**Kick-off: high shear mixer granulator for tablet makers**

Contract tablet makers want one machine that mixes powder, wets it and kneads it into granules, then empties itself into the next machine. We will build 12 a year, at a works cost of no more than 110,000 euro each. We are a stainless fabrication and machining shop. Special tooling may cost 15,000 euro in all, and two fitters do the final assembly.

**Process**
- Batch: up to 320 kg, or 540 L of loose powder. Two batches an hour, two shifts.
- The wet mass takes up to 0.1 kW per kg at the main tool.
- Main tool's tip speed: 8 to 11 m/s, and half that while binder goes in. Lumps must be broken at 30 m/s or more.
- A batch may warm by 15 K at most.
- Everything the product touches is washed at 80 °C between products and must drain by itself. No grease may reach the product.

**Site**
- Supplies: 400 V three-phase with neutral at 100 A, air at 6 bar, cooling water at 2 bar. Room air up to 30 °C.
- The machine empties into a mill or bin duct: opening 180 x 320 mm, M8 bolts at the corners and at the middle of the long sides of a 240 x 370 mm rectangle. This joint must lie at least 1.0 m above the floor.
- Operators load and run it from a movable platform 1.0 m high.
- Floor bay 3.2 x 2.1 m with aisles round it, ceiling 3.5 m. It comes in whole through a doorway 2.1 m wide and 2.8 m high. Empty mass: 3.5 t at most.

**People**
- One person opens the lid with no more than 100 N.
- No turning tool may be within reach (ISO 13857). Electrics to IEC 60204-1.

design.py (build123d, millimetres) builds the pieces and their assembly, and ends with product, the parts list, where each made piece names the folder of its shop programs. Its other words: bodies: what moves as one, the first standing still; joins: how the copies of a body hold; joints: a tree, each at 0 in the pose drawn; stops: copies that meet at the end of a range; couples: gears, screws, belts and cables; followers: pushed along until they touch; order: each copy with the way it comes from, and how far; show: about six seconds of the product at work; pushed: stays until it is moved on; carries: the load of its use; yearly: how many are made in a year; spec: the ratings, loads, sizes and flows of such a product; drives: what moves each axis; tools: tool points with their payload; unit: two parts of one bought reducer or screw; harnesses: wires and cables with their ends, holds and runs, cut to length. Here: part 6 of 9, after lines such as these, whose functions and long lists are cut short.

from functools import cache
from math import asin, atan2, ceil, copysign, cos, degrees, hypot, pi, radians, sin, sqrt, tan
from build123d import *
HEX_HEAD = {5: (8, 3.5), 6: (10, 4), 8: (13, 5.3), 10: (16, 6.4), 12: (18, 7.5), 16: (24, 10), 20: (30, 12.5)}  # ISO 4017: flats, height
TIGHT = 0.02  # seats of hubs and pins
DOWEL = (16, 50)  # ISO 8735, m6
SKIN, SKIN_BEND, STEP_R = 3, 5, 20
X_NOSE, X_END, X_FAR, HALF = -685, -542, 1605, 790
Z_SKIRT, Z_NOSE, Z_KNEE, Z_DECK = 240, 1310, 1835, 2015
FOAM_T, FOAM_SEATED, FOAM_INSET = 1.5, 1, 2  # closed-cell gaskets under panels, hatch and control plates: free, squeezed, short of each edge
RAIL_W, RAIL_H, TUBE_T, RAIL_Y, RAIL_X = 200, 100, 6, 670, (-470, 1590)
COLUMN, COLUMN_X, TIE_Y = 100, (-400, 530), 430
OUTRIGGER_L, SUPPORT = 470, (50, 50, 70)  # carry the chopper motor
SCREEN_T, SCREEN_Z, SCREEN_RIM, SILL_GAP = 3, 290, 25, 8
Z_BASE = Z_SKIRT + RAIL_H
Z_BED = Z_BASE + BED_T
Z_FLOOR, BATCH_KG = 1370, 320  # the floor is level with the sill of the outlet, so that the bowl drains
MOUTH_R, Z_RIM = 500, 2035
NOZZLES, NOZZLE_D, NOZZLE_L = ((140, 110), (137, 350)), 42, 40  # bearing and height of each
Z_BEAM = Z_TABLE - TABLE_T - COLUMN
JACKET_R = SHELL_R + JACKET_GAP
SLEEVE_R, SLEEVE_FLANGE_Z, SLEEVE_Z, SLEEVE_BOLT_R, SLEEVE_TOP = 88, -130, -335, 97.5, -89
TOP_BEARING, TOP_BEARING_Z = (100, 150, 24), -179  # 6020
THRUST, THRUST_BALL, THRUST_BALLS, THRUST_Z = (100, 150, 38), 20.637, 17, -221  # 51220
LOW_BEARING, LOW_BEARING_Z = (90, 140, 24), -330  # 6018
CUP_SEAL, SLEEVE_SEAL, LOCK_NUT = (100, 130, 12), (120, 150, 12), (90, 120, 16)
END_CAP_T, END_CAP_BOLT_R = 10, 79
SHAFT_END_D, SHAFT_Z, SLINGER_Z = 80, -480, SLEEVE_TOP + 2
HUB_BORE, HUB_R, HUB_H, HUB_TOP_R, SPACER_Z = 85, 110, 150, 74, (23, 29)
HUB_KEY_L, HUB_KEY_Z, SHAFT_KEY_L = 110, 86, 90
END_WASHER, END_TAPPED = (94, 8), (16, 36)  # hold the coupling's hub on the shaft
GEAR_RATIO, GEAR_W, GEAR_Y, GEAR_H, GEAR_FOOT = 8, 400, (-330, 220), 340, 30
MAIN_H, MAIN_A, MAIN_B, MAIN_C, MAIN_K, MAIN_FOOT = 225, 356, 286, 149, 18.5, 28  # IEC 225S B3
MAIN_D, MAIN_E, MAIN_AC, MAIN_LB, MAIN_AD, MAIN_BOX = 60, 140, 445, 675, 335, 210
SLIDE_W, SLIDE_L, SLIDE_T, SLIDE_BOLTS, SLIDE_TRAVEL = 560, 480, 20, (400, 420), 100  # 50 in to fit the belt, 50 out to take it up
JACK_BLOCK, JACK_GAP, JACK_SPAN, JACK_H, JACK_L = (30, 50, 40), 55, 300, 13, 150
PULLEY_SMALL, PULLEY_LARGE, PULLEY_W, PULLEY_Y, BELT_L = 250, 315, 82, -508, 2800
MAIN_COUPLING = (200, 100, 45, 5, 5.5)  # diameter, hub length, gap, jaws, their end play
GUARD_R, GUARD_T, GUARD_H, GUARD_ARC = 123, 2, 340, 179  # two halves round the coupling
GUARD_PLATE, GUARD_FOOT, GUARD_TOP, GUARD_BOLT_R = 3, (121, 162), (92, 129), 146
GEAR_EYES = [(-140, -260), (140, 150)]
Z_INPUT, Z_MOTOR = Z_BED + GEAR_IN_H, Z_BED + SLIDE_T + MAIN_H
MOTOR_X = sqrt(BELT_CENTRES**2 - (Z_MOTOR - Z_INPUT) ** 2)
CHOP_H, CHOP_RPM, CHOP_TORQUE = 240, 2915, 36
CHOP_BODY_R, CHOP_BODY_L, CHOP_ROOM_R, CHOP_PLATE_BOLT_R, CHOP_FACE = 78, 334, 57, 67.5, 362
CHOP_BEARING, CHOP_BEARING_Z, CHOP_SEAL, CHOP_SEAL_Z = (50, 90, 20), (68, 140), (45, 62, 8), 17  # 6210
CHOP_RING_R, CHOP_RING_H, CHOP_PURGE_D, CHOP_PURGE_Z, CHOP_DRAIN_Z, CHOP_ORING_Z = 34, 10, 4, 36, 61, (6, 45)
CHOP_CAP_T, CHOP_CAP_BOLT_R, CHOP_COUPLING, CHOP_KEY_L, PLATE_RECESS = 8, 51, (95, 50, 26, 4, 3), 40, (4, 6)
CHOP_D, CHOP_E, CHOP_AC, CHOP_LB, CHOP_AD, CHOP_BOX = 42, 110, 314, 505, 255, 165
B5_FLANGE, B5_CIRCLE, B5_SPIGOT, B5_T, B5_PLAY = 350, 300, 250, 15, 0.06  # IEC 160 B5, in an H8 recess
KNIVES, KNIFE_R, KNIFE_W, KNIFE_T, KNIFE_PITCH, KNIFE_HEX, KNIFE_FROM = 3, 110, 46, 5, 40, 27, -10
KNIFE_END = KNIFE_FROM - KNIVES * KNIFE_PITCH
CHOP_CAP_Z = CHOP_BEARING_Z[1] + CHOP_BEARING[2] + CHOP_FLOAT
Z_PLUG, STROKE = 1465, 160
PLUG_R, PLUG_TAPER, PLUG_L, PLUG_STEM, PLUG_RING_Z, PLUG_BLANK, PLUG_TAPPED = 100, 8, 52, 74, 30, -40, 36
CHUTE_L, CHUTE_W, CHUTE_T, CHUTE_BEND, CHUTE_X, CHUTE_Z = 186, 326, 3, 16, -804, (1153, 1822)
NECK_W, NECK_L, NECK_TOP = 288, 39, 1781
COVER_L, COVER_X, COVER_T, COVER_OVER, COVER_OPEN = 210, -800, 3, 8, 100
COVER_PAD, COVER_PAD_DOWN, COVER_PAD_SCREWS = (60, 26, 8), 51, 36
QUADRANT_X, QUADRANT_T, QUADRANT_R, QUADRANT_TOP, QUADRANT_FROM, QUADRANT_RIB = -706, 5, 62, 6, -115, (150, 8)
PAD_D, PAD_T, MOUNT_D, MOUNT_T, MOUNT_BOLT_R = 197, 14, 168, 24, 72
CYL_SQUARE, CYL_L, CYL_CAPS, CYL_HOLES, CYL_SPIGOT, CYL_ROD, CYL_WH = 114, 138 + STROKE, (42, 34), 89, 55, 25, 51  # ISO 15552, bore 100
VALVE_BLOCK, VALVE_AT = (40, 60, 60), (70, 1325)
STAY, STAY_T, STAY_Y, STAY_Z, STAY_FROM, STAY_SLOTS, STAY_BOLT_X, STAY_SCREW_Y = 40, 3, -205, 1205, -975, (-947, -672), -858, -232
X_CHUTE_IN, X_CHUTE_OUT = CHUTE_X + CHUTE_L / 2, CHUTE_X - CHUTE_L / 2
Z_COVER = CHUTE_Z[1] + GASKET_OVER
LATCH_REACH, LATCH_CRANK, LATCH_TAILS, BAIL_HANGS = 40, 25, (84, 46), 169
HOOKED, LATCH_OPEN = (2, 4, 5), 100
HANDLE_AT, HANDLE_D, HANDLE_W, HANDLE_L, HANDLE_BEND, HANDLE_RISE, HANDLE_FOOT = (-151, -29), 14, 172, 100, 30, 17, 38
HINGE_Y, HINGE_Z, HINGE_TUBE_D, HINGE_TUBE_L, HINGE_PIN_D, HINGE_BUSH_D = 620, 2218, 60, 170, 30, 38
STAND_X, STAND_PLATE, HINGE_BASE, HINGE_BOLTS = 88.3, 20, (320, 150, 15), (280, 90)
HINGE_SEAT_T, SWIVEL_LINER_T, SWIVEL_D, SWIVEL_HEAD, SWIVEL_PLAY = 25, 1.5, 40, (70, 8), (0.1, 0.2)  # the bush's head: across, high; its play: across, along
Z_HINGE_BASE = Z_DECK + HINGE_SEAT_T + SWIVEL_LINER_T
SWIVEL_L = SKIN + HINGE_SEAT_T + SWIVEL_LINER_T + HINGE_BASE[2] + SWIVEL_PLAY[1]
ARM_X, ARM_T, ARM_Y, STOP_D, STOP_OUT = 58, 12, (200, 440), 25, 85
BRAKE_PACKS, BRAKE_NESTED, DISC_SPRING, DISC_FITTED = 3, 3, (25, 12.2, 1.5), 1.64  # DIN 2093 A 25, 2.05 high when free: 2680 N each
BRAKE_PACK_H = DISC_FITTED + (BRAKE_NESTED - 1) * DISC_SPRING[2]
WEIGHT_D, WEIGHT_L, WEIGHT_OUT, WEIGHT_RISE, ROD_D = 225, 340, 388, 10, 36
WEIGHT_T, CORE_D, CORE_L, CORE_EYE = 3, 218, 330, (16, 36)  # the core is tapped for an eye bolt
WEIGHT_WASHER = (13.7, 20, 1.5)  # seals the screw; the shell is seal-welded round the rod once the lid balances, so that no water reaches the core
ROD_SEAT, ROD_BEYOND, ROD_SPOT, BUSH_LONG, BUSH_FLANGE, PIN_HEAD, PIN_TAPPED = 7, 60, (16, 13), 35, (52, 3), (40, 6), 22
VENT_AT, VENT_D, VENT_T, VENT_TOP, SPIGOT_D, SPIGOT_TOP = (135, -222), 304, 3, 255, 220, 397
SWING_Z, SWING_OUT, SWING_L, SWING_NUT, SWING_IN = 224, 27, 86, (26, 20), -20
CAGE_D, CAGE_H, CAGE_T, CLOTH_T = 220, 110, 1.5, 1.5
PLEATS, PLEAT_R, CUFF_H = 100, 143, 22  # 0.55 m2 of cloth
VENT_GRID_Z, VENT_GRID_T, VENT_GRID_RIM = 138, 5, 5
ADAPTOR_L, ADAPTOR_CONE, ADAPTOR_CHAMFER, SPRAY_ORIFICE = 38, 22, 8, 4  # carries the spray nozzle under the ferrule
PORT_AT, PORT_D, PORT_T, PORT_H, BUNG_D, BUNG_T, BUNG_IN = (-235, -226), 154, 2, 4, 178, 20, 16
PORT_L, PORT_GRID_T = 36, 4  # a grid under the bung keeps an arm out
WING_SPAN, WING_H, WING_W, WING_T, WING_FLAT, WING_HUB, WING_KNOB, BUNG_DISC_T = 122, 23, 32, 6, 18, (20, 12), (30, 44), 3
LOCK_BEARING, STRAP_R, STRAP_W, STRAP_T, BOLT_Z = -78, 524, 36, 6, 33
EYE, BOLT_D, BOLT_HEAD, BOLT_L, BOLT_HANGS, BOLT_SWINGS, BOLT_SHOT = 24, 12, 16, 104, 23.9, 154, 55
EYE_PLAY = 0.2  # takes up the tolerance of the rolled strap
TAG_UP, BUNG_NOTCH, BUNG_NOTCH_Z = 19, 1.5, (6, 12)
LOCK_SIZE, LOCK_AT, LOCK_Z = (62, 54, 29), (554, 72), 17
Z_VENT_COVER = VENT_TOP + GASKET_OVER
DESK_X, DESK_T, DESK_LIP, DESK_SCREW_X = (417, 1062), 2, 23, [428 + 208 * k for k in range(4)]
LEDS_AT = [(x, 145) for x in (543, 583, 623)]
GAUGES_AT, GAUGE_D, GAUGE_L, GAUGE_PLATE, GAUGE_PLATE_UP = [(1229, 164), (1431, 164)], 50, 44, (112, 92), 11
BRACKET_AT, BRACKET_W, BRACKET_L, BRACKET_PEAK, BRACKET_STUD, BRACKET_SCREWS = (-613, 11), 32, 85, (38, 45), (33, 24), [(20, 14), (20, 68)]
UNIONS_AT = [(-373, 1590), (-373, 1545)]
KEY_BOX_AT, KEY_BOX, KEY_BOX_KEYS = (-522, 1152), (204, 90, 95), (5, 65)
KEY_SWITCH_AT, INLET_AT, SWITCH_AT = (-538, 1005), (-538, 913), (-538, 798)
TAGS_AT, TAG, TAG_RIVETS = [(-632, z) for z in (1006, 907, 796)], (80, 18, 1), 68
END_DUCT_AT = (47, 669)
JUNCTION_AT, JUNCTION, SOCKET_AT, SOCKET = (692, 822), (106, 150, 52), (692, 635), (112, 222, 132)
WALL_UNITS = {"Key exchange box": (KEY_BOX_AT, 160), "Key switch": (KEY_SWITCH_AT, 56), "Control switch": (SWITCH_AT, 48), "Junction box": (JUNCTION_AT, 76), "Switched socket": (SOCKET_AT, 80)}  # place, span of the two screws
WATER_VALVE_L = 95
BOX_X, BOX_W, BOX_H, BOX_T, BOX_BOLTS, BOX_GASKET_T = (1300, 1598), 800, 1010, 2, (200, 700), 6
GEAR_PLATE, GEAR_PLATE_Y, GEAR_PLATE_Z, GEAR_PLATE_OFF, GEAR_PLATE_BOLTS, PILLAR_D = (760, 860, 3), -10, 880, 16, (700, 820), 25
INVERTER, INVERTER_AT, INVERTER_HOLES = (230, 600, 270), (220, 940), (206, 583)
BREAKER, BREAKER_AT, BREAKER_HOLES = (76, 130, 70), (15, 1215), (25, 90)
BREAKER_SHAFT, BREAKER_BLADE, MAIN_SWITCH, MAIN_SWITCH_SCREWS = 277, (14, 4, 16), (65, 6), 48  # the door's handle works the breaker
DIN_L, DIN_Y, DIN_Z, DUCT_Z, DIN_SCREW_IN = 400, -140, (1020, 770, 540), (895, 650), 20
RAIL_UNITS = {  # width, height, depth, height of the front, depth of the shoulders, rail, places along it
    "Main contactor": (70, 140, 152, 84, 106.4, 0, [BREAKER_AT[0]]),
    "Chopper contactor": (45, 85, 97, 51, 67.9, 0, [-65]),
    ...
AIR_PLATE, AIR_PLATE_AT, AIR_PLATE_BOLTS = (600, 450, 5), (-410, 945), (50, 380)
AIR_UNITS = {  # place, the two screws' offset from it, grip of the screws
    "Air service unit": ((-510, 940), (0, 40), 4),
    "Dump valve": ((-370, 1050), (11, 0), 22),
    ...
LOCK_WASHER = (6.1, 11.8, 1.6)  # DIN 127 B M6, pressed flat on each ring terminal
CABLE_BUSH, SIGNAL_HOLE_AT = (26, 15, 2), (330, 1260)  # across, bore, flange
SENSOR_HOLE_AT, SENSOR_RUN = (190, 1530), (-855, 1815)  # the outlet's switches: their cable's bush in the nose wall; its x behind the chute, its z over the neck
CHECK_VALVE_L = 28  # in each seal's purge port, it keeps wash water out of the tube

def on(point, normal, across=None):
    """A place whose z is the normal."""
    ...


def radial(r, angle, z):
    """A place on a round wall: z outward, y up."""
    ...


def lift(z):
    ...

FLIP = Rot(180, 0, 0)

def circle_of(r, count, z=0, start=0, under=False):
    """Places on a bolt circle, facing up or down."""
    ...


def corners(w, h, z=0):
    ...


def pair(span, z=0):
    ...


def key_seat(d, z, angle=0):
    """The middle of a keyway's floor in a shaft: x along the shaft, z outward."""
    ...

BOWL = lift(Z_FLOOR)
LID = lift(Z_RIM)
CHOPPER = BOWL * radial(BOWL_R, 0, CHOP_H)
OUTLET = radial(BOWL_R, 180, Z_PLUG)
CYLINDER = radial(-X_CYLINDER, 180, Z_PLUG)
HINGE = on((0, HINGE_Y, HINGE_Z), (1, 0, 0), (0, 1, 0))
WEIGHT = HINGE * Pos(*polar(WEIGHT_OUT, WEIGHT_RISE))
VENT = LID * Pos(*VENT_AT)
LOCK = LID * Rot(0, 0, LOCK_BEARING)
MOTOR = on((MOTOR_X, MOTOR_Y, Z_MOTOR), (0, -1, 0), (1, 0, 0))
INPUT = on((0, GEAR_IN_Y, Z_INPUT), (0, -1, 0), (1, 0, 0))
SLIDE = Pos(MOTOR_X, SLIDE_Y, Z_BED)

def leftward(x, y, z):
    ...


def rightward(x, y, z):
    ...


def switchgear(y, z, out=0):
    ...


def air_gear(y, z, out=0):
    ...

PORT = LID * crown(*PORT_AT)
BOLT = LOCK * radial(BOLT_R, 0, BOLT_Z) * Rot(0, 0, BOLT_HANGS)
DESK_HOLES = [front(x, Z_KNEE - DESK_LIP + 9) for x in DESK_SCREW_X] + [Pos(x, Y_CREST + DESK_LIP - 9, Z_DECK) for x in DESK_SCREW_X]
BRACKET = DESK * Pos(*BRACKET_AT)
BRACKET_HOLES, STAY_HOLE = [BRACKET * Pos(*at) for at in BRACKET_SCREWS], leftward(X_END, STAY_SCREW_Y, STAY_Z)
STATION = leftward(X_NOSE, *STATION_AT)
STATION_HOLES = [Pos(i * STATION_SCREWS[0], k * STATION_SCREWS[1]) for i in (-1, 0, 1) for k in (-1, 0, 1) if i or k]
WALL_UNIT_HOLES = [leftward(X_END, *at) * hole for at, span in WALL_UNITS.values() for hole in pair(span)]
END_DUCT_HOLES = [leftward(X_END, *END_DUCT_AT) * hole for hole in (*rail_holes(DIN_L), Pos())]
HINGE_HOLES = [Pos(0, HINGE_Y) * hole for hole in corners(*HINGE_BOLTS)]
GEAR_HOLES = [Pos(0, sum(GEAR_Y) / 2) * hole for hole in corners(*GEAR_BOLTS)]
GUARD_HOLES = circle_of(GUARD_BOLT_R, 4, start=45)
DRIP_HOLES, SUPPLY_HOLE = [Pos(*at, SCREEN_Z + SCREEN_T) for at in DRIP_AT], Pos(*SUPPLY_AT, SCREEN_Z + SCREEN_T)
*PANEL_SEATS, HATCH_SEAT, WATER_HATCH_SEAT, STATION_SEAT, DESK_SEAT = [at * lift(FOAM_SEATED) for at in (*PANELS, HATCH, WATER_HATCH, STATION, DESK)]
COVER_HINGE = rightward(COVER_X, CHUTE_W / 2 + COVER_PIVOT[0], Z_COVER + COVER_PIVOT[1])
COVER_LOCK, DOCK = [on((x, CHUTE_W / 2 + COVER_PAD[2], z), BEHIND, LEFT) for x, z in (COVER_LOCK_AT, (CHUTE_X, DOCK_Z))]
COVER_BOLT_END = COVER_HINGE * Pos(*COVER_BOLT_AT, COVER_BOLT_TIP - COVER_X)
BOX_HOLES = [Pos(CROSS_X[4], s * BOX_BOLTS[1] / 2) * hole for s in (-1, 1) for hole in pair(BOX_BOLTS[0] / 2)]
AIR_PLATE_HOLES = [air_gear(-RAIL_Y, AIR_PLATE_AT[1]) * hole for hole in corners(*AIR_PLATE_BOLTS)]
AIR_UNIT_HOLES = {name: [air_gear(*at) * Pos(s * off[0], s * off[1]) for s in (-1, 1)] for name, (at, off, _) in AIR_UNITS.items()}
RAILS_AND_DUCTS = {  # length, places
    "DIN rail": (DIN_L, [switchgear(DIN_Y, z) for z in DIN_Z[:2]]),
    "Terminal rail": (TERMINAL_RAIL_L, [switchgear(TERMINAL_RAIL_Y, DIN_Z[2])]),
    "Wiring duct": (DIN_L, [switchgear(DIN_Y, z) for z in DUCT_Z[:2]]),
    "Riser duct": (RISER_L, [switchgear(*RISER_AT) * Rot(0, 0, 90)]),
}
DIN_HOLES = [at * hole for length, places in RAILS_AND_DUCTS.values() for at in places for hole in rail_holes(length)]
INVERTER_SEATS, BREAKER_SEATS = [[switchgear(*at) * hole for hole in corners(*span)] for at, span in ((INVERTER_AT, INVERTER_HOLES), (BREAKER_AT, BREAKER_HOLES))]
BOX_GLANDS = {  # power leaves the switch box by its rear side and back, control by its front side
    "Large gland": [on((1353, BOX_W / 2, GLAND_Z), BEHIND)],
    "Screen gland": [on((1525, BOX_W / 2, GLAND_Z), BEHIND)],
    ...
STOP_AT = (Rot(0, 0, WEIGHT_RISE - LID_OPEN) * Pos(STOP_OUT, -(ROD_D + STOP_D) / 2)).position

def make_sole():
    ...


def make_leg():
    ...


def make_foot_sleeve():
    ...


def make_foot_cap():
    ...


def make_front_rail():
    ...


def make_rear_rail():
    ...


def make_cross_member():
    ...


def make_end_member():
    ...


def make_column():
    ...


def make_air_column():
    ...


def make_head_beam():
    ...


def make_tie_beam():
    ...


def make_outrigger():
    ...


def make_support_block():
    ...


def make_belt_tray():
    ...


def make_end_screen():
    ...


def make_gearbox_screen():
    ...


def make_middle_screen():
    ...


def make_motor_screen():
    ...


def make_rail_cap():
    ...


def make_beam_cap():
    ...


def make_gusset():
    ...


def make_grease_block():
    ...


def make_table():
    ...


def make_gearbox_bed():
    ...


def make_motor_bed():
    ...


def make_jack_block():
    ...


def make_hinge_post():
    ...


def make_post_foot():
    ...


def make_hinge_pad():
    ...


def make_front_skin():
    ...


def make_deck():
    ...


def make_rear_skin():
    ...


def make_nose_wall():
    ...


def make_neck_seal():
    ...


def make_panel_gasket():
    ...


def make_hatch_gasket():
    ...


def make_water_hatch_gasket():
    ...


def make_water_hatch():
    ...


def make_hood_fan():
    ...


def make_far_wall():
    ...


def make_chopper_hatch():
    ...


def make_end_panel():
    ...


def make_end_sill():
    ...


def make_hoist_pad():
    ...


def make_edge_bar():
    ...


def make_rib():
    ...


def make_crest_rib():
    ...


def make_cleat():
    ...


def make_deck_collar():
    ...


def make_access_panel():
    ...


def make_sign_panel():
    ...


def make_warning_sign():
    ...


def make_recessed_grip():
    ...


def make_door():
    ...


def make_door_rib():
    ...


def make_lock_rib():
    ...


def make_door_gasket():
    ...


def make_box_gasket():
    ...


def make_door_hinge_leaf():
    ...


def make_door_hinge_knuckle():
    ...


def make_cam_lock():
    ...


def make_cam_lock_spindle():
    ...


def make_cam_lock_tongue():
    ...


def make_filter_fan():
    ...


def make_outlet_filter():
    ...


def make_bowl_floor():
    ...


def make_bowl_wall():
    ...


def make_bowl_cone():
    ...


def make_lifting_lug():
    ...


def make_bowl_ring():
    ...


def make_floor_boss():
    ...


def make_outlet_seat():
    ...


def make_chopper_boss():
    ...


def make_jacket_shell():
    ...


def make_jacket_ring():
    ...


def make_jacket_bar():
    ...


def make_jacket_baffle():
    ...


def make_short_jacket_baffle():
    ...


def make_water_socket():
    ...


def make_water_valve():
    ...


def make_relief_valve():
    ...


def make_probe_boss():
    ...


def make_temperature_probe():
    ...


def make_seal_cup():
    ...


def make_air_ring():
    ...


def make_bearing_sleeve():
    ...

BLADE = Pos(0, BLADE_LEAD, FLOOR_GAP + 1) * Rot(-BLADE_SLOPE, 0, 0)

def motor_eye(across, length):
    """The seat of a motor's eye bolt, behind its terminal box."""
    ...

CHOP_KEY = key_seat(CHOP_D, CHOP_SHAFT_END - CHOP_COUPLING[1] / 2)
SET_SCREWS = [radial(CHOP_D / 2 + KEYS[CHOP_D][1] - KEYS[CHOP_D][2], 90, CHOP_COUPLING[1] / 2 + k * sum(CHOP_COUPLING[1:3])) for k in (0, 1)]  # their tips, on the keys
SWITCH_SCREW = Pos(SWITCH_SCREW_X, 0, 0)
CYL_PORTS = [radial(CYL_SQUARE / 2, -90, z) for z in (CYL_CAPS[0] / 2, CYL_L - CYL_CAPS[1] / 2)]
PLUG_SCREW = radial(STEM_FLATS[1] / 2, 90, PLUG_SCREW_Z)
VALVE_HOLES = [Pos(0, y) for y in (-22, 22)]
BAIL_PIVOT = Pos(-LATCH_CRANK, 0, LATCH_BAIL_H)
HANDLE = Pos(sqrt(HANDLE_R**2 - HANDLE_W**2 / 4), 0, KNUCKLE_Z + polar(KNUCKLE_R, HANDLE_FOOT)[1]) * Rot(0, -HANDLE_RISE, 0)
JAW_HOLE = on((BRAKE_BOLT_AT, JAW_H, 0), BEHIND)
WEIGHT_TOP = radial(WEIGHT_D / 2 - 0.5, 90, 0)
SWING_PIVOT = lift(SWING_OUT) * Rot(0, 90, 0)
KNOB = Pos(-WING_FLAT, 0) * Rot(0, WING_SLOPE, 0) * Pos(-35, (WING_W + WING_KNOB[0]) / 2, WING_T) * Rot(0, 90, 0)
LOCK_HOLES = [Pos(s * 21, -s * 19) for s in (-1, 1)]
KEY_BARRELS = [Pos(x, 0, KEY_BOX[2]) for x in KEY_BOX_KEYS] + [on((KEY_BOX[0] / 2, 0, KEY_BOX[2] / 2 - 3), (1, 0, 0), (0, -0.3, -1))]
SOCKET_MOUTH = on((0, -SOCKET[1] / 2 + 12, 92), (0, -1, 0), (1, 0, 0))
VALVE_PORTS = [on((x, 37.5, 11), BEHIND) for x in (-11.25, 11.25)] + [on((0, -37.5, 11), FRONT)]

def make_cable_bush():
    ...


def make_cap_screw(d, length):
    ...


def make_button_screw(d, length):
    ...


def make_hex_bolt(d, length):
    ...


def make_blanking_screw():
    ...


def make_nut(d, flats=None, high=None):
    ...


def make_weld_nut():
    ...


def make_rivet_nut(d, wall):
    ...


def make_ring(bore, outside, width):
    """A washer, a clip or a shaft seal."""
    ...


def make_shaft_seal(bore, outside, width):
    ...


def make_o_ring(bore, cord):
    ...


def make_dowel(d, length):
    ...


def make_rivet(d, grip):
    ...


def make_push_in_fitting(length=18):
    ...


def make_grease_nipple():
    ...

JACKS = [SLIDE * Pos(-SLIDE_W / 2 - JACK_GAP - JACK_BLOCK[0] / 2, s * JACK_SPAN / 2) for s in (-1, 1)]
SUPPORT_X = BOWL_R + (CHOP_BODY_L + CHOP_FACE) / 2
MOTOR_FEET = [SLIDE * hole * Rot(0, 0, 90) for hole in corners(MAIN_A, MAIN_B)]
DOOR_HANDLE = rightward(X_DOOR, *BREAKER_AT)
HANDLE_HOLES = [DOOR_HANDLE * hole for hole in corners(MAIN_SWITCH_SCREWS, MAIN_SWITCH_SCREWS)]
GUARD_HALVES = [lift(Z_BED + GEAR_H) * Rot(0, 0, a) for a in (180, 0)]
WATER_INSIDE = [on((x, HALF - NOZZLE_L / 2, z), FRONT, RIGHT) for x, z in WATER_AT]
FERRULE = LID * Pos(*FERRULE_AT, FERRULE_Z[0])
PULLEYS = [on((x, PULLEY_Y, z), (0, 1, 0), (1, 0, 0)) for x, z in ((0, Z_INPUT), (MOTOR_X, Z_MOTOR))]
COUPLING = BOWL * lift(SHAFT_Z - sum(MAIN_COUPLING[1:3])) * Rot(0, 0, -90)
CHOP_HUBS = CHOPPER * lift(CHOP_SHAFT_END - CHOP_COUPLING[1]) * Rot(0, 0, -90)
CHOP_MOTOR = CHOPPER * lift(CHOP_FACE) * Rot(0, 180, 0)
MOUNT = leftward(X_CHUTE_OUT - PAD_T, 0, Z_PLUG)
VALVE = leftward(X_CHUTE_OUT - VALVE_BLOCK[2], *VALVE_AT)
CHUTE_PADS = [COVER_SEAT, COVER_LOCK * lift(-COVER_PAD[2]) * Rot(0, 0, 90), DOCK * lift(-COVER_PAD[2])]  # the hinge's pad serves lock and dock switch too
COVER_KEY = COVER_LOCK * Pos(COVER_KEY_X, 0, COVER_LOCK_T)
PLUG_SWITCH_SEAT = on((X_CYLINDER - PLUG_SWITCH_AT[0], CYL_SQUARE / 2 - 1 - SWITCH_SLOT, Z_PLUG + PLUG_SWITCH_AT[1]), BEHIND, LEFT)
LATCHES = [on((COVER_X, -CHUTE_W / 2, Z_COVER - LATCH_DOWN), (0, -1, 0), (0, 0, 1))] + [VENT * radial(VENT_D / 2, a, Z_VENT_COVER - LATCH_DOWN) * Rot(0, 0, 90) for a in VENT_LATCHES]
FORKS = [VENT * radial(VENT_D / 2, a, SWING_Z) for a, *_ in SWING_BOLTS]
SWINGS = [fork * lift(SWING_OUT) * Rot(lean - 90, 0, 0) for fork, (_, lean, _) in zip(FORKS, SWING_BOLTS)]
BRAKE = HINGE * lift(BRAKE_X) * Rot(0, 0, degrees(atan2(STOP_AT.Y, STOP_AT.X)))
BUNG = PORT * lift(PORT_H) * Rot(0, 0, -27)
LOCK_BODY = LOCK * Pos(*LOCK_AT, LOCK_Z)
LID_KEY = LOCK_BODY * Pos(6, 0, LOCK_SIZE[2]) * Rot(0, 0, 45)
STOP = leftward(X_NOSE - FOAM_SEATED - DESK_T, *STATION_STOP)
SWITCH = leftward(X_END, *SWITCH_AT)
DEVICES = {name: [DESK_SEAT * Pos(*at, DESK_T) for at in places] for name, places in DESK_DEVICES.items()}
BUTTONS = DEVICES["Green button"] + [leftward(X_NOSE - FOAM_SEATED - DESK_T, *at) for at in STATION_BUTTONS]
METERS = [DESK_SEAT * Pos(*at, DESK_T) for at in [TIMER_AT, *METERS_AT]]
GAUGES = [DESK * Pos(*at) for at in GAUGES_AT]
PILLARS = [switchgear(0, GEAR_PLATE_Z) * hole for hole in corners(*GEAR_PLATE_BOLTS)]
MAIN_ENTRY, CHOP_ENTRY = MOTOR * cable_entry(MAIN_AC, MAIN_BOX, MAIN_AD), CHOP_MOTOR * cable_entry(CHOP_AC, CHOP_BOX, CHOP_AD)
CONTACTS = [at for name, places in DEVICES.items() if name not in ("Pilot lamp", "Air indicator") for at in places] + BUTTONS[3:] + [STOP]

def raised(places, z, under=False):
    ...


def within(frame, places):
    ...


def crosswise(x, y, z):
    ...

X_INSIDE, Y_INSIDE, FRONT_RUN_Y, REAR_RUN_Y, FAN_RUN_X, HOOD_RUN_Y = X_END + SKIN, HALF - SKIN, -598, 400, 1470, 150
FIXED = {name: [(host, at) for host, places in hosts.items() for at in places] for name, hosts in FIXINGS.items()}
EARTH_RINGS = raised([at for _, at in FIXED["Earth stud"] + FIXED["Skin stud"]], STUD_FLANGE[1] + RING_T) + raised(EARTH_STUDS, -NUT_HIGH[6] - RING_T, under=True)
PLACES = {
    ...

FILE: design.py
    "Top bearing outer ring": [BOWL * lift(TOP_BEARING_Z)],
    "Top bearing inner ring": [BOWL * lift(TOP_BEARING_Z)],
    "Bearing spacer": [BOWL * lift(THRUST_Z + THRUST[2])],
    "Thrust housing washer": [BOWL * lift(THRUST_Z)],
    "Thrust balls": [BOWL * lift(THRUST_Z + THRUST[2] / 2)],
    "Thrust shaft washer": [BOWL * lift(THRUST_Z + THRUST[2]) * FLIP],
    "Low bearing outer ring": [BOWL * lift(LOW_BEARING_Z)],
    "Low bearing inner ring": [BOWL * lift(LOW_BEARING_Z)],
    "Lock nut": [BOWL * lift(LOW_BEARING_Z - LOCK_NUT[2])],
    "Bearing cap": [BOWL * lift(SLEEVE_Z)],
    "Bearing cap screw": within(BOWL, circle_of(END_CAP_BOLT_R, 6, SLEEVE_Z - END_CAP_T, under=True)) + within(CHOPPER, circle_of(CHOP_CAP_BOLT_R, 4, CHOP_CAP_Z + CHOP_CAP_T, 45)),
    "Main shaft": [BOWL],
    "Slinger": [BOWL * lift(SLINGER_Z)],
    "Shaft key": [BOWL * key_seat(SHAFT_END_D, SHAFT_Z + MAIN_COUPLING[1] / 2)],
    "End washer": [BOWL * lift(SHAFT_Z) * FLIP],
    "End bolt": [BOWL * lift(SHAFT_Z - END_WASHER[1]) * FLIP],
    "Hub key": [BOWL * key_seat(HUB_BORE, HUB_KEY_Z, a) for a in (0, 180)],
    "Height spacer": [BOWL * lift(SPACER_Z[0])],
    "Impeller hub": [BOWL],
    "Impeller blade": [BOWL * Rot(0, 0, 60 + 120 * k) * BLADE for k in range(3)],
    "Cap nut": [BOWL * lift(HUB_H)],
    "Cap O-ring": [BOWL * lift(HUB_H + 1.55)],
    # Main drive
    "Gearbox": [lift(Z_BED)],
    "Gearbox input": [INPUT],
    "Gearbox output": [lift(Z_BED)],
    "Gearbox bolt": within(lift(Z_BED + GEAR_FOOT), GEAR_HOLES),
    "Gearbox coupling hub": [COUPLING],
    "Spindle coupling hub": [COUPLING],
    "Main coupling spider": [COUPLING],
    "Motor slide": [SLIDE],
    "Slide bolt": within(SLIDE, corners(*SLIDE_BOLTS, SLIDE_T + 3)),
    "Jack screw": [jack * radial(JACK_L - JACK_GAP - JACK_BLOCK[0] / 2, 180, JACK_H) for jack in JACKS],
    "Hexagon nut": [jack * radial(JACK_BLOCK[0] / 2, 180, JACK_H) for jack in JACKS] + raised(MOTOR_FEET, SLIDE_T + MAIN_FOOT + 3) + [Pos(SUPPORT_X, 0, Z_BEAM + COLUMN + SUPPORT[2])],
    "Main motor": [MOTOR],
    "Main motor cowl": [MOTOR],
    "Main motor shaft": [MOTOR * Rot(0, 0, -90)],
    "Motor stud": raised(MOTOR_FEET, 71),
    "Gearbox pulley": PULLEYS[:1],
    "Gearbox bush": PULLEYS[:1],
    "Motor pulley": PULLEYS[1:],
    "Motor bush": PULLEYS[1:],
    "Belt": [on((0, PULLEY_Y, Z_INPUT), (0, 1, 0), (MOTOR_X, 0, Z_MOTOR - Z_INPUT))],
    "Guard foot": GUARD_HALVES,
    "Guard shell": raised(GUARD_HALVES, GUARD_PLATE),
    "Guard top": raised(GUARD_HALVES, GUARD_PLATE + GUARD_H),
    "Guard bolt": raised(GUARD_HOLES, Z_BED + GEAR_H + GUARD_PLATE),
    "Lifting eye": [Pos(*at, Z_BED + GEAR_H) for at in GEAR_EYES] + [MOTOR * motor_eye(MAIN_AC, MAIN_LB)],
    # Chopper
    "Chopper housing": [CHOPPER],
    "Chopper O-ring": [CHOPPER * lift(z) for z in CHOP_ORING_Z],
    "Chopper air ring": [CHOPPER],
    "Chopper lip seal": [CHOPPER * lift(CHOP_SEAL_Z)],
    "Chopper bearing outer ring": [CHOPPER * lift(z) for z in CHOP_BEARING_Z],
    "Chopper bearing inner ring": [CHOPPER * lift(z) for z in CHOP_BEARING_Z],
    "Chopper bearing cap": [CHOPPER * lift(CHOP_CAP_Z)],
    "Chopper shaft": [CHOPPER],
    "Chopper key": [CHOPPER * CHOP_KEY],
    "Knife spacer": [CHOPPER * lift(KNIFE_END + KNIFE_T + KNIFE_PITCH * k) for k in reversed(range(KNIVES))],
    "Chopper knife": [CHOPPER * lift(KNIFE_END + KNIFE_PITCH * k) * Rot(0, 0, 60 * k) for k in reversed(range(KNIVES))],
    "Knife collar": [CHOPPER * lift(KNIFE_END - KNIFE_T)],
    "Dome nut": [CHOPPER * lift(KNIFE_END - KNIFE_T) * FLIP],
    "Chopper coupling hub": [CHOP_HUBS],
    "Motor coupling hub": [CHOP_HUBS],
    "Chopper coupling spider": [CHOP_HUBS],
    "Hub set screw": raised(within(CHOP_HUBS, SET_SCREWS), 20),
    "Chopper motor plate": [CHOPPER * lift(CHOP_BODY_L)],
    "Motor plate screw": within(CHOPPER, circle_of(CHOP_PLATE_BOLT_R, 8, CHOP_FACE - 17, 22.5)),
    "Support screw": [Pos(SUPPORT_X, 0, Z_FLOOR + CHOP_H - B5_FLANGE / 2 - HEX_HEAD[16][1])],
    "Chopper motor": [CHOP_MOTOR],
    "Chopper motor cowl": [CHOP_MOTOR],
    "Chopper motor shaft": [CHOP_MOTOR * Rot(0, 0, 90)],
    "Chopper motor bolt": [CHOP_MOTOR * Rot(0, 0, 45 + 90 * k) * Pos(0, B5_CIRCLE / 2, -B5_T) * FLIP for k in range(4)],
    "Chopper motor eye": [CHOP_MOTOR * motor_eye(CHOP_AC, CHOP_LB)],
    # Discharge
    "Chute": [Pos(CHUTE_X, 0, CHUTE_Z[0])],
    "Chute back": [leftward(X_CHUTE_IN, 0, Z_PLUG)],
    "Chute flange": [Pos(CHUTE_X, 0, CHUTE_Z[0] - CHUTE_T)],
    "Chute neck": [rightward(X_CHUTE_IN, 0, (Z_NOSE + NECK_TOP) / 2) * Rot(0, 0, a) for a in (0, 180)],
    "Chute doubler": [rightward(X_CHUTE_OUT + CHUTE_T, 0, Z_PLUG)],
    "Chute gasket": [Pos(CHUTE_X, 0, CHUTE_Z[1])],
    "Chute cover": [Pos(COVER_X, 0, Z_COVER)],
    "Cover hinge leaf": [COVER_HINGE],
    "Cover hinge strap": [COVER_HINGE],
    "Cover hinge pad": CHUTE_PADS,
    "Cover hinge screw": [pad * hole for pad in CHUTE_PADS for hole in pair(COVER_PAD_SCREWS, COVER_PAD[2] + 4)],
    "Cover quadrant": [COVER_HINGE * lift(QUADRANT_X - COVER_X)],
    "Cover lock": [COVER_LOCK],
    "Cover bolt": [COVER_BOLT_END],
    "Cover key": [COVER_KEY],
    "Dock switch": [DOCK],
    "Plug switch": [PLUG_SWITCH_SEAT],
    "Switch set screw": [PLUG_SWITCH_SEAT * SWITCH_SCREW * lift(8)],
    "Cylinder pad": [MOUNT * lift(-PAD_T)],
    "Rod wiper": [MOUNT * lift(-PAD_T)],
    "Cylinder mount": [MOUNT],
    "Mount screw": within(MOUNT, circle_of(MOUNT_BOLT_R, 4, MOUNT_T - 11)),
    "Cylinder screw": raised(within(MOUNT, corners(CYL_HOLES, CYL_HOLES)), 11, under=True),
    "Cylinder front cap": [CYLINDER],
    "Cylinder barrel": [CYLINDER],
    "Cylinder rear cap": [CYLINDER],
    "Cylinder cap screw": within(CYLINDER, corners(CYL_HOLES, CYL_HOLES, CYL_L - 12)),
    "Cylinder rod": [CYLINDER],
    "Speed control elbow": [CYLINDER * port * Rot(0, 0, 90) for port in CYL_PORTS],
    "Plug": [OUTLET],
    "Plug O-ring": [OUTLET * lift(PLUG_RING_Z)],
    "Plug stop ring": [OUTLET],
    "Plug screw": [OUTLET * PLUG_SCREW],
    "Rod nut": [OUTLET * lift(PLUG_STEM)],
    "Valve block": [leftward(X_CHUTE_OUT, *VALVE_AT)],
    "Signal valve": [VALVE],
    "Chute stay": [on((X_END - STAY_T, STAY_Y, STAY_Z + STAY / 2), (-1, 0, 0), (0, 1, 0))],
    "Stay foot": [STAY_HOLE],
    "Stay boss": [crosswise(STAY_BOLT_X, -CHUTE_W / 2, STAY_Z)],
    "Stay screw": [crosswise(STAY_BOLT_X, STAY_Y, STAY_Z)],

    "Latch base": LATCHES,
    "Latch lever": LATCHES[:3],
    "Short latch lever": LATCHES[3:],
    "Latch bail": [latch * BAIL_PIVOT * Rot(0, 0 if k + 1 in HOOKED else -BAIL_HANGS, 0) for k, latch in enumerate(LATCHES)],
    "Latch hook": LATCHES,
    # Lid
    "Lid": [LID],
    "Lid seal": [LID],
    "Lid handle": [LID * Rot(0, 0, a) * HANDLE for a in HANDLE_AT],
    "Lid arm": [HINGE * lift(x) for x in (-ARM_X - ARM_T, ARM_X)],
    "Hinge tube": [HINGE * Rot(0, 0, WEIGHT_RISE)],
    "Hinge bush": [HINGE * turn * lift(HINGE_TUBE_L / 2) for turn in (FLIP, Pos())],
    "Hinge pin": [HINGE],
    "Hinge pin cap": [HINGE * FLIP * lift(STAND_X + STAND_PLATE)],
    "Hinge pin screw": [HINGE * FLIP * lift(STAND_X + STAND_PLATE + PIN_HEAD[1])],
    "Hinge stand": [HINGE * lift(x) for x in (-STAND_X - STAND_PLATE, STAND_X)],
    "Hinge seat": [Pos(0, HINGE_Y, Z_DECK)],
    "Swivel liner": [Pos(0, HINGE_Y, Z_DECK + HINGE_SEAT_T)],
    "Hinge base": [Pos(0, HINGE_Y, Z_HINGE_BASE)],
    "Swivel bush": [Pos(0, HINGE_Y, Z_DECK - SKIN)],
    "Swivel bolt": [Pos(0, HINGE_Y, Z_DECK - SKIN + SWIVEL_L + SWIVEL_HEAD[1])],
    "Hinge bolt": raised(HINGE_HOLES, Z_HINGE_BASE + HINGE_BASE[2]),
    "Lid stop": [HINGE * Pos(STOP_AT)],
    "Brake jaw": [BRAKE, BRAKE * FLIP],
    "Brake spring": [BRAKE * JAW_HOLE * lift((k + k % 2) * BRAKE_PACK_H) * Rot(180 * k, 0, 0) * lift(n * DISC_SPRING[2]) for k in range(BRAKE_PACKS) for n in range(BRAKE_NESTED)[::(-1) ** k]],
    "Brake bolt": [BRAKE * JAW_HOLE * lift(BRAKE_PACKS * BRAKE_PACK_H)],
    "Brake nut": [BRAKE * FLIP * JAW_HOLE],
    "Weight rod": [HINGE * radial(0, WEIGHT_RISE, 0)],
    "Weight shell": [WEIGHT],
    "Weight core": [WEIGHT],
    "Weight end": [WEIGHT * lift(s * (WEIGHT_L - WEIGHT_T) / 2) for s in (-1, 1)],
    "Weight sealing washer": [WEIGHT * WEIGHT_TOP],
    "Weight screw": [WEIGHT * WEIGHT_TOP * lift(WEIGHT_WASHER[2])],
    "Vent collar": [VENT],
    "Vent grid": [VENT * lift(VENT_GRID_Z)],
    "Vent seal": [VENT * lift(VENT_TOP)],
    "Vent cover": [VENT * lift(Z_VENT_COVER)],
    "Vent spigot": [VENT * lift(Z_VENT_COVER + COVER_T)],
    "Filter cage": [VENT * lift(Z_VENT_COVER)],
    "Cage floor": [VENT * lift(Z_VENT_COVER - CAGE_H)],
    "Filter sleeve": [VENT * lift(Z_VENT_COVER)],
    "Filter clip": [VENT * lift(Z_VENT_COVER - CUFF_H + 3)],
    "Swing fork": FORKS,
    "Swing pin": [fork * SWING_PIVOT * lift(-12) for fork in FORKS],
    "Swing bolt": SWINGS,
    "Swing nut": raised(SWINGS, SWING_L - SWING_NUT[1]),
    "Binder ferrule": [FERRULE],
    "Nozzle adaptor": [FERRULE],
    "Spray nozzle": raised([FERRULE], -ADAPTOR_L, under=True),
    "Port neck": [PORT],
    "Port grid": [PORT * lift(PORT_H - PORT_L)],
    "Port bung": [BUNG],
    "Bung disc": [BUNG * lift(z) for z in (-BUNG_IN - BUNG_DISC_T, BUNG_T)],
    "Bung bolt": [BUNG * lift(-BUNG_IN - BUNG_DISC_T) * FLIP],
    "Wing hub": [BUNG * lift(BUNG_T + BUNG_DISC_T)],
    "Wing handle": [BUNG * lift(BUNG_T + BUNG_DISC_T + 1)],
    "Wing knob": [BUNG * lift(BUNG_T + BUNG_DISC_T + 1) * KNOB],
    "Lock strap": [LOCK],
    "Bolt eye": [BOLT],
    "Eye clip": [BOLT * lift(-EYE / 2 - STRAP_T - EYE_PLAY - 2.1)],
    "Lid bolt": [BOLT * Rot(0, 90, 0)],
    "Bolt cross pin": [BOLT * on((8 - BOLT_L, -14, 0), (0, 1, 0))],
    "Lock pedestal": [LOCK * Pos(*LOCK_AT, Z_DECK - Z_RIM)],
    "Lid lock": [LOCK_BODY],
    "Lock screw": raised(within(LOCK_BODY, LOCK_HOLES), 10),
    "Lid key": [LID_KEY],
    "Key tag": [LID_KEY * lift(TAG_UP)],
    # Controls
    "Control plate": [Pos()],
    "Control plate screw": raised(DESK_HOLES + within(STATION, STATION_HOLES), FOAM_SEATED + DESK_T),
    "Button plate": [STATION_SEAT],
    "Desk gasket": [Pos()],
    "Button gasket": [STATION_SEAT],
    "Button bezel": BUTTONS,
    "Button guard": DEVICES["Guarded start button"] + DEVICES["Guarded stop button"],
    "Start button": raised(BUTTONS, 9) + raised(DEVICES["Guarded start button"], 20),
    "Stop button": raised(DEVICES["Guarded stop button"], 20),
    **{name: DEVICES[name] for name in ("Black button", "Key selector", "Selector switch", "Pilot lamp", "Air indicator", "Desk emergency stop")},
    "Desk stop head": raised(DEVICES["Desk emergency stop"], 18),
    "Emergency stop": [STOP],
    "Emergency stop head": [STOP],
    "Contact block": raised(CONTACTS, -DESK_T),
    "Lamp block": raised(DEVICES["Pilot lamp"], -DESK_T),
    "Indicator nut": raised(DEVICES["Air indicator"], -DESK_T, under=True),
    "Signal led": [DESK_SEAT * Pos(*at, DESK_T) for at in LEDS_AT],
    "Signal led nut": [DESK_SEAT * Pos(*at) * FLIP for at in LEDS_AT],
    "Meter case": METERS,
    "Meter clip": raised(METERS, -DESK_T),
    "Meter dial": raised(METERS[1:], 4),
    "Timer dial": raised(METERS[:1], 4),
    "Timer knob": raised(METERS[:1], 15),
    "Gauge plate": GAUGES,
    "Pressure gauge": raised(GAUGES[:1], DESK_T),
    "Purge gauge": raised(GAUGES[1:], DESK_T),
    "Gauge ring": raised(GAUGES, -SKIN),
    "Gauge fitting": raised(GAUGES, DESK_T - GAUGE_L, under=True),
    "Slope bracket": [BRACKET],
    "Bracket pin": [BRACKET * rightward(0, *BRACKET_STUD)],
    "Bulkhead union": [leftward(X_NOSE, *at) for at in UNIONS_AT],
    "Union nut": [rightward(X_NOSE + SKIN, *at) for at in UNIONS_AT],
    **{name: [leftward(X_END, *at)] for name, (at, _) in WALL_UNITS.items()},
    "Wall unit screw": raised(WALL_UNIT_HOLES, -SKIN, under=True),
    "Key switch flap": [leftward(X_END, *KEY_SWITCH_AT)],
    "Master key": raised(within(leftward(X_END, *KEY_BOX_AT), KEY_BARRELS[2:]), 8),
    "Control switch knob": [SWITCH],
    "Control switch legend": [SWITCH],
    "Socket flap": [leftward(X_END, *SOCKET_AT) * SOCKET_MOUTH * lift(16)],
    "Air inlet": [leftward(X_END, *INLET_AT)],
    "Air inlet nut": [rightward(X_END + SKIN, *INLET_AT)],
    "Tag": [leftward(X_END, *at) for at in TAGS_AT],
    "Duct screw": END_DUCT_HOLES,
    "Panel nut": raised(END_DUCT_HOLES, -SKIN - 1, under=True) + raised(HANDLE_HOLES, -SKIN, under=True),
    # Switch box and air plate
    "Switch box": [Pos(BOX_X[0], 0, Z_BASE + BOX_T)],
    "Switch box floor": [Pos(sum(BOX_X) / 2, 0, Z_BASE)],
    "Switch box roof": [Pos(sum(BOX_X) / 2, 0, Z_BASE + BOX_H - BOX_T)],
    "Switch box bolt": raised(BOX_HOLES, Z_BASE + BOX_T),
    "Frame rivet nut": raised(BOX_HOLES, Z_BASE) + raised(AIR_PLATE_HOLES, -AIR_PLATE[2]),
    "Plate pillar": raised(PILLARS, -GEAR_PLATE[2] - GEAR_PLATE_OFF),
    "Mounting plate": [switchgear(0, GEAR_PLATE_Z)],
    "Mounting plate bolt": PILLARS,
    "Inverter": [switchgear(*INVERTER_AT)],
    "Inverter screw": raised(INVERTER_SEATS, 3),
    "Inverter rivet nut": INVERTER_SEATS,
    "Rail rivet nut": BREAKER_SEATS + DIN_HOLES,
    "Main breaker": [switchgear(*BREAKER_AT)],
    "Breaker screw": raised(BREAKER_SEATS, 4) + raised(HANDLE_HOLES, MAIN_SWITCH[1]),
    "Main switch plate": [DOOR_HANDLE],
    "Main switch handle": [DOOR_HANDLE],
    **{name: places for name, (_, places) in RAILS_AND_DUCTS.items()},
    "Wiring duct": RAILS_AND_DUCTS["Wiring duct"][1] + [rightward(X_INSIDE, *END_DUCT_AT)],
    "Rail screw": raised(DIN_HOLES, 1),
    **{name: [switchgear(y, DIN_Z[rail], 2) for y in along] for name, (*_, rail, along) in RAIL_UNITS.items()},
    **BOX_GLANDS,
    "Screen gland": BOX_GLANDS["Screen gland"] + [MAIN_ENTRY],
    "Chopper gland": BOX_GLANDS["Chopper gland"] + [CHOP_ENTRY],
    **{name + " nut": raised(places, -BOX_T, under=True) for name, places in BOX_GLANDS.items()},
    "Floor gland": raised([SUPPLY_HOLE], -SCREEN_T, under=True),
    "Floor gland nut": [SUPPLY_HOLE],
    "Air plate": [air_gear(*AIR_PLATE_AT)],
    "Air plate bolt": AIR_PLATE_HOLES,
    **{name: [air_gear(*at)] for name, (at, *_) in AIR_UNITS.items()},
    "Valve screw": [hole * lift(AIR_UNITS[name][2]) for name, holes in AIR_UNIT_HOLES.items() if "valve" in name for hole in holes] + raised(within(VALVE, VALVE_HOLES), 22),
    "Air unit screw": [hole * lift(AIR_UNITS[name][2]) for name, holes in AIR_UNIT_HOLES.items() if "valve" not in name for hole in holes],
    "Silencer": [air_gear(*AIR_UNITS["Dump valve"][0]) * VALVE_PORTS[0]],
    # Cable fixings
    **{name: [at for _, at in rows] for name, rows in FIXED.items()},
    "Terminal lock washer": EARTH_RINGS,
    "Terminal nut": raised(EARTH_RINGS, LOCK_WASHER[2]),
    "Cable bush": [rightward(X_INSIDE, *at) for at, _ in WALL_UNITS.values()] + [rightward(X_INSIDE, *SIGNAL_HOLE_AT), rightward(X_NOSE + SKIN, *SENSOR_HOLE_AT)],
    "Hose tail": [BOWL * radial(JACKET_R - 0.5 + NOZZLE_L, *at) for at in NOZZLES] + [WATER_INSIDE[0] * lift(WATER_VALVE_L)],
    "Hose union": WATER_INSIDE[1:],
}

USES = {  # a standard part that serves in several places is one piece
    "Panel screw": ("Panel screw", "Control plate screw", "Inverter screw"),
    "Button screw M8": ("Edge screw", "Stay screw"),
    "Button screw M5": ("Wall unit screw", "Air unit screw", "Duct screw", "Cover hinge screw"),
    "Cap screw M6": ("Bearing cap screw", "Lock screw"),
    "Cap screw M10": ("Cylinder screw", "Motor plate screw"),
    "Hexagon bolt M8": ("Mounting plate bolt", "Guard bolt"),
    "Short bolt M16": ("End bolt", "Post bolt"),
    "Long bolt M16": ("Bowl bolt", "Slide bolt", "Chopper motor bolt"),
    "Terminal nut": ("Terminal nut", "Earth nut"),
    "Parallel pin": ("Bolt cross pin", "Bracket pin"),
    "Large gland": ("Large gland", "Floor gland"),
    "Large gland nut": ("Large gland nut", "Floor gland nut"),
}


def places_of(piece):
    return [at for use in USES.get(piece, [piece]) for at in PLACES[use]]


if __name__ == "__main__":
    assembly = Compound(children=[
        *[at * make_sole() for at in PLACES["Sole"]],  # Sole
        *[at * make_leg() for at in PLACES["Leg"]],  # Leg
        *[at * make_foot_sleeve() for at in PLACES["Foot sleeve"]],  # Foot sleeve
        *[at * make_foot_cap() for at in PLACES["Foot cap"]],  # Foot cap
        *[at * make_front_rail() for at in PLACES["Front rail"]],  # Front rail
        *[at * make_rear_rail() for at in PLACES["Rear rail"]],  # Rear rail
        *[at * make_cross_member() for at in PLACES["Cross member"]],  # Cross member
        *[at * make_end_member() for at in PLACES["End member"]],  # End member
        *[at * make_air_column() for at in PLACES["Air column"]],  # Air column
        *[at * make_column() for at in PLACES["Column"]],  # Column
        *[at * make_head_beam() for at in PLACES["Head beam"]],  # Head beam
        *[at * make_tie_beam() for at in PLACES["Tie beam"]],  # Tie beam
        *[at * make_outrigger() for at in PLACES["Outrigger"]],  # Outrigger
        *[at * make_support_block() for at in PLACES["Support block"]],  # Support block
        *[at * make_belt_tray() for at in PLACES["Belt tray"]],  # Belt tray
        *[at * make_end_screen() for at in PLACES["End screen"]],  # End screen
        *[at * make_gearbox_screen() for at in PLACES["Gearbox screen"]],  # Gearbox screen
        *[at * make_middle_screen() for at in PLACES["Middle screen"]],  # Middle screen
        *[at * make_motor_screen() for at in PLACES["Motor screen"]],  # Motor screen
        *[at * make_cable_bush() for at in PLACES["Drain bush"]],  # Drain bush
        *[at * make_rail_cap() for at in PLACES["Rail cap"]],  # Rail cap
        *[at * make_beam_cap() for at in PLACES["Beam cap"]],  # Beam cap
        *[at * make_gusset() for at in PLACES["Gusset"]],  # Gusset
        *[at * make_grease_block() for at in PLACES["Grease block"]],  # Grease block
        *[at * make_table() for at in PLACES["Table"]],  # Table
        *[at * make_gearbox_bed() for at in PLACES["Gearbox bed"]],  # Gearbox bed
        *[at * make_dowel(DOWEL[0] + TIGHT, DOWEL[1]) for at in PLACES["Frame dowel"]],  # Frame dowel
        *[at * make_motor_bed() for at in PLACES["Motor bed"]],  # Motor bed
        *[at * make_jack_block() for at in PLACES["Jack block"]],  # Jack block
        *[at * make_post_foot() for at in PLACES["Post foot"]],  # Post foot
        *[at * make_hinge_post() for at in PLACES["Hinge post"]],  # Hinge post
        *[at * make_hinge_pad() for at in PLACES["Hinge pad"]],  # Hinge pad
        *[at * make_front_skin() for at in PLACES["Front skin"]],  # Front skin
        *[at * make_deck() for at in PLACES["Deck"]],  # Deck
        *[at * make_rear_skin() for at in PLACES["Rear skin"]],  # Rear skin
        *[at * make_nose_wall() for at in PLACES["Nose wall"]],  # Nose wall
        *[at * make_far_wall() for at in PLACES["Far wall"]],  # Far wall
        *[at * make_end_panel() for at in PLACES["End panel"]],  # End panel
        *[at * make_rib() for at in PLACES["Rib"]],  # Rib
        *[at * make_crest_rib() for at in PLACES["Crest rib"]],  # Crest rib
        *[at * make_button_screw(10, 16) for at in PLACES["Crest screw"]],  # Crest screw
        *[at * make_weld_nut() for at in PLACES["Crest nut"]],  # Crest nut
        *[at * make_cleat() for at in PLACES["Cleat"]],  # Cleat
        *[at * make_rivet_nut(10, TUBE_T) for at in PLACES["Cleat rivet nut"]],  # Cleat rivet nut
        *[at * make_hex_bolt(10, 25) for at in PLACES["Cleat bolt"]],  # Cleat bolt
        *[at * make_deck_collar() for at in PLACES["Deck collar"]],  # Deck collar
        *[at * make_hoist_pad() for at in PLACES["Hoist pad"]],  # Hoist pad
        *[at * make_blanking_screw() for at in PLACES["Blanking screw"]],  # Blanking screw
        *[at * make_end_sill() for at in PLACES["End sill"]],  # End sill
        *[at * make_button_screw(8, 16) for at in places_of("Button screw M8")],  # Button screw M8
        *[at * make_edge_bar() for at in PLACES["Edge bar"]],  # Edge bar
        *[at * make_sign_panel() for at in PLACES["Sign panel"]],  # Sign panel
        *[at * make_access_panel() for at in PLACES["Access panel"]],  # Access panel
        *[at * make_chopper_hatch() for at in PLACES["Chopper hatch"]],  # Chopper hatch
        *[at * make_panel_gasket() for at in PLACES["Panel gasket"]],  # Panel gasket
        *[at * make_hatch_gasket() for at in PLACES["Hatch gasket"]],  # Hatch gasket
        *[at * make_water_hatch() for at in PLACES["Water hatch"]],  # Water hatch
        *[at * make_water_hatch_gasket() for at in PLACES["Water hatch gasket"]],  # Water hatch gasket
        *[at * make_hood_fan() for at in PLACES["Hood fan"]],  # Hood fan
        *[at * make_neck_seal() for at in PLACES["Neck seal"]],  # Neck seal
        *[at * make_button_screw(6, 16) for at in places_of("Panel screw")],  # Panel screw
        *[at * make_button_screw(6, 16) for at in PLACES["Earth screw"]],  # Earth screw
        *[at * make_recessed_grip() for at in PLACES["Recessed grip"]],  # Recessed grip
        *[at * make_warning_sign() for at in PLACES["Warning sign"]],  # Warning sign
        *[at * make_rivet(3, 4) for at in PLACES["Sign rivet"]],  # Sign rivet
        *[at * make_door() for at in PLACES["Door"]],  # Door
        *[at * make_door_rib() for at in PLACES["Door rib"]],  # Door rib
        *[at * make_lock_rib() for at in PLACES["Lock rib"]],  # Lock rib
        *[at * make_door_gasket() for at in PLACES["Door gasket"]],  # Door gasket
        *[at * make_box_gasket() for at in PLACES["Box gasket"]],  # Box gasket
        *[at * make_door_hinge_leaf() for at in PLACES["Door hinge leaf"]],  # Door hinge leaf
        *[at * make_door_hinge_knuckle() for at in PLACES["Door hinge knuckle"]],  # Door hinge knuckle
        *[at * make_cam_lock() for at in PLACES["Cam lock"]],  # Cam lock
        *[at * make_nut(22, 27, 5) for at in PLACES["Cam lock nut"]],  # Cam lock nut
        *[at * make_cam_lock_spindle() for at in PLACES["Cam lock spindle"]],  # Cam lock spindle
        *[at * make_cam_lock_tongue() for at in PLACES["Cam lock tongue"]],  # Cam lock tongue
        *[at * make_filter_fan() for at in PLACES["Filter fan"]],  # Filter fan
        *[at * make_outlet_filter() for at in PLACES["Outlet filter"]],  # Outlet filter
        *[at * make_bowl_floor() for at in PLACES["Bowl floor"]],  # Bowl floor
        *[at * make_bowl_wall() for at in PLACES["Bowl wall"]],  # Bowl wall
        *[at * make_bowl_cone() for at in PLACES["Bowl cone"]],  # Bowl cone
        *[at * make_lifting_lug() for at in PLACES["Lifting lug"]],  # Lifting lug
        *[at * make_bowl_ring() for at in PLACES["Bowl ring"]],  # Bowl ring
        *[at * make_ring(17, 30, 3) for at in PLACES["Plain washer"]],  # Plain washer
        *[at * make_hex_bolt(16, 45) for at in places_of("Long bolt M16")],  # Long bolt M16
        *[at * make_floor_boss() for at in PLACES["Floor boss"]],  # Floor boss
        *[at * make_outlet_seat() for at in PLACES["Outlet seat"]],  # Outlet seat
        *[at * make_chopper_boss() for at in PLACES["Chopper boss"]],  # Chopper boss
        *[at * make_jacket_shell() for at in PLACES["Jacket shell"]],  # Jacket shell
        *[at * make_jacket_ring() for at in PLACES["Jacket ring"]],  # Jacket ring
        *[at * make_jacket_bar() for at in PLACES["Jacket bar"]],  # Jacket bar
        *[at * make_jacket_baffle() for at in PLACES["Jacket baffle"]],  # Jacket baffle
        *[at * make_short_jacket_baffle() for at in PLACES["Short jacket baffle"]],  # Short jacket baffle
        *[at * make_water_socket() for at in PLACES["Water socket"]],  # Water socket
        *[at * make_water_valve() for at in PLACES["Water valve"]],  # Water valve
        *[at * make_relief_valve() for at in PLACES["Relief valve"]],  # Relief valve
        *[at * make_probe_boss() for at in PLACES["Probe boss"]],  # Probe boss
        *[at * make_temperature_probe() for at in PLACES["Temperature probe"]],  # Temperature probe
        *[at * make_seal_cup() for at in PLACES["Seal cup"]],  # Seal cup
        *[at * make_o_ring(163, 4) for at in PLACES["Cup O-ring"]],  # Cup O-ring
        *[at * make_cap_screw(12, 40) for at in PLACES["Housing screw"]],  # Housing screw
        *[at * make_air_ring() for at in PLACES["Air ring"]],  # Air ring
        *[at * make_shaft_seal(*CUP_SEAL) for at in PLACES["Cup lip seal"]],  # Cup lip seal
        *[at * make_push_in_fitting() for at in PLACES["Push-in fitting"]],  # Push-in fitting
        *[at * make_push_in_fitting(CHECK_VALVE_L) for at in PLACES["Purge check valve"]],  # Purge check valve
        *[at * make_bearing_sleeve() for at in PLACES["Bearing sleeve"]],  # Bearing sleeve
        *[at * make_cap_screw(10, 35) for at in PLACES["Sleeve screw"]],  # Sleeve screw
        *[at * make_shaft_seal(*SLEEVE_SEAL) for at in PLACES["Sleeve lip seal"]],  # Sleeve lip seal
        *[at * make_grease_nipple() for at in PLACES["Grease nipple"]],  # Grease nipple
        *[at * make_push_in_fitting() for at in PLACES["Grease fitting"]],  # Grease fitting
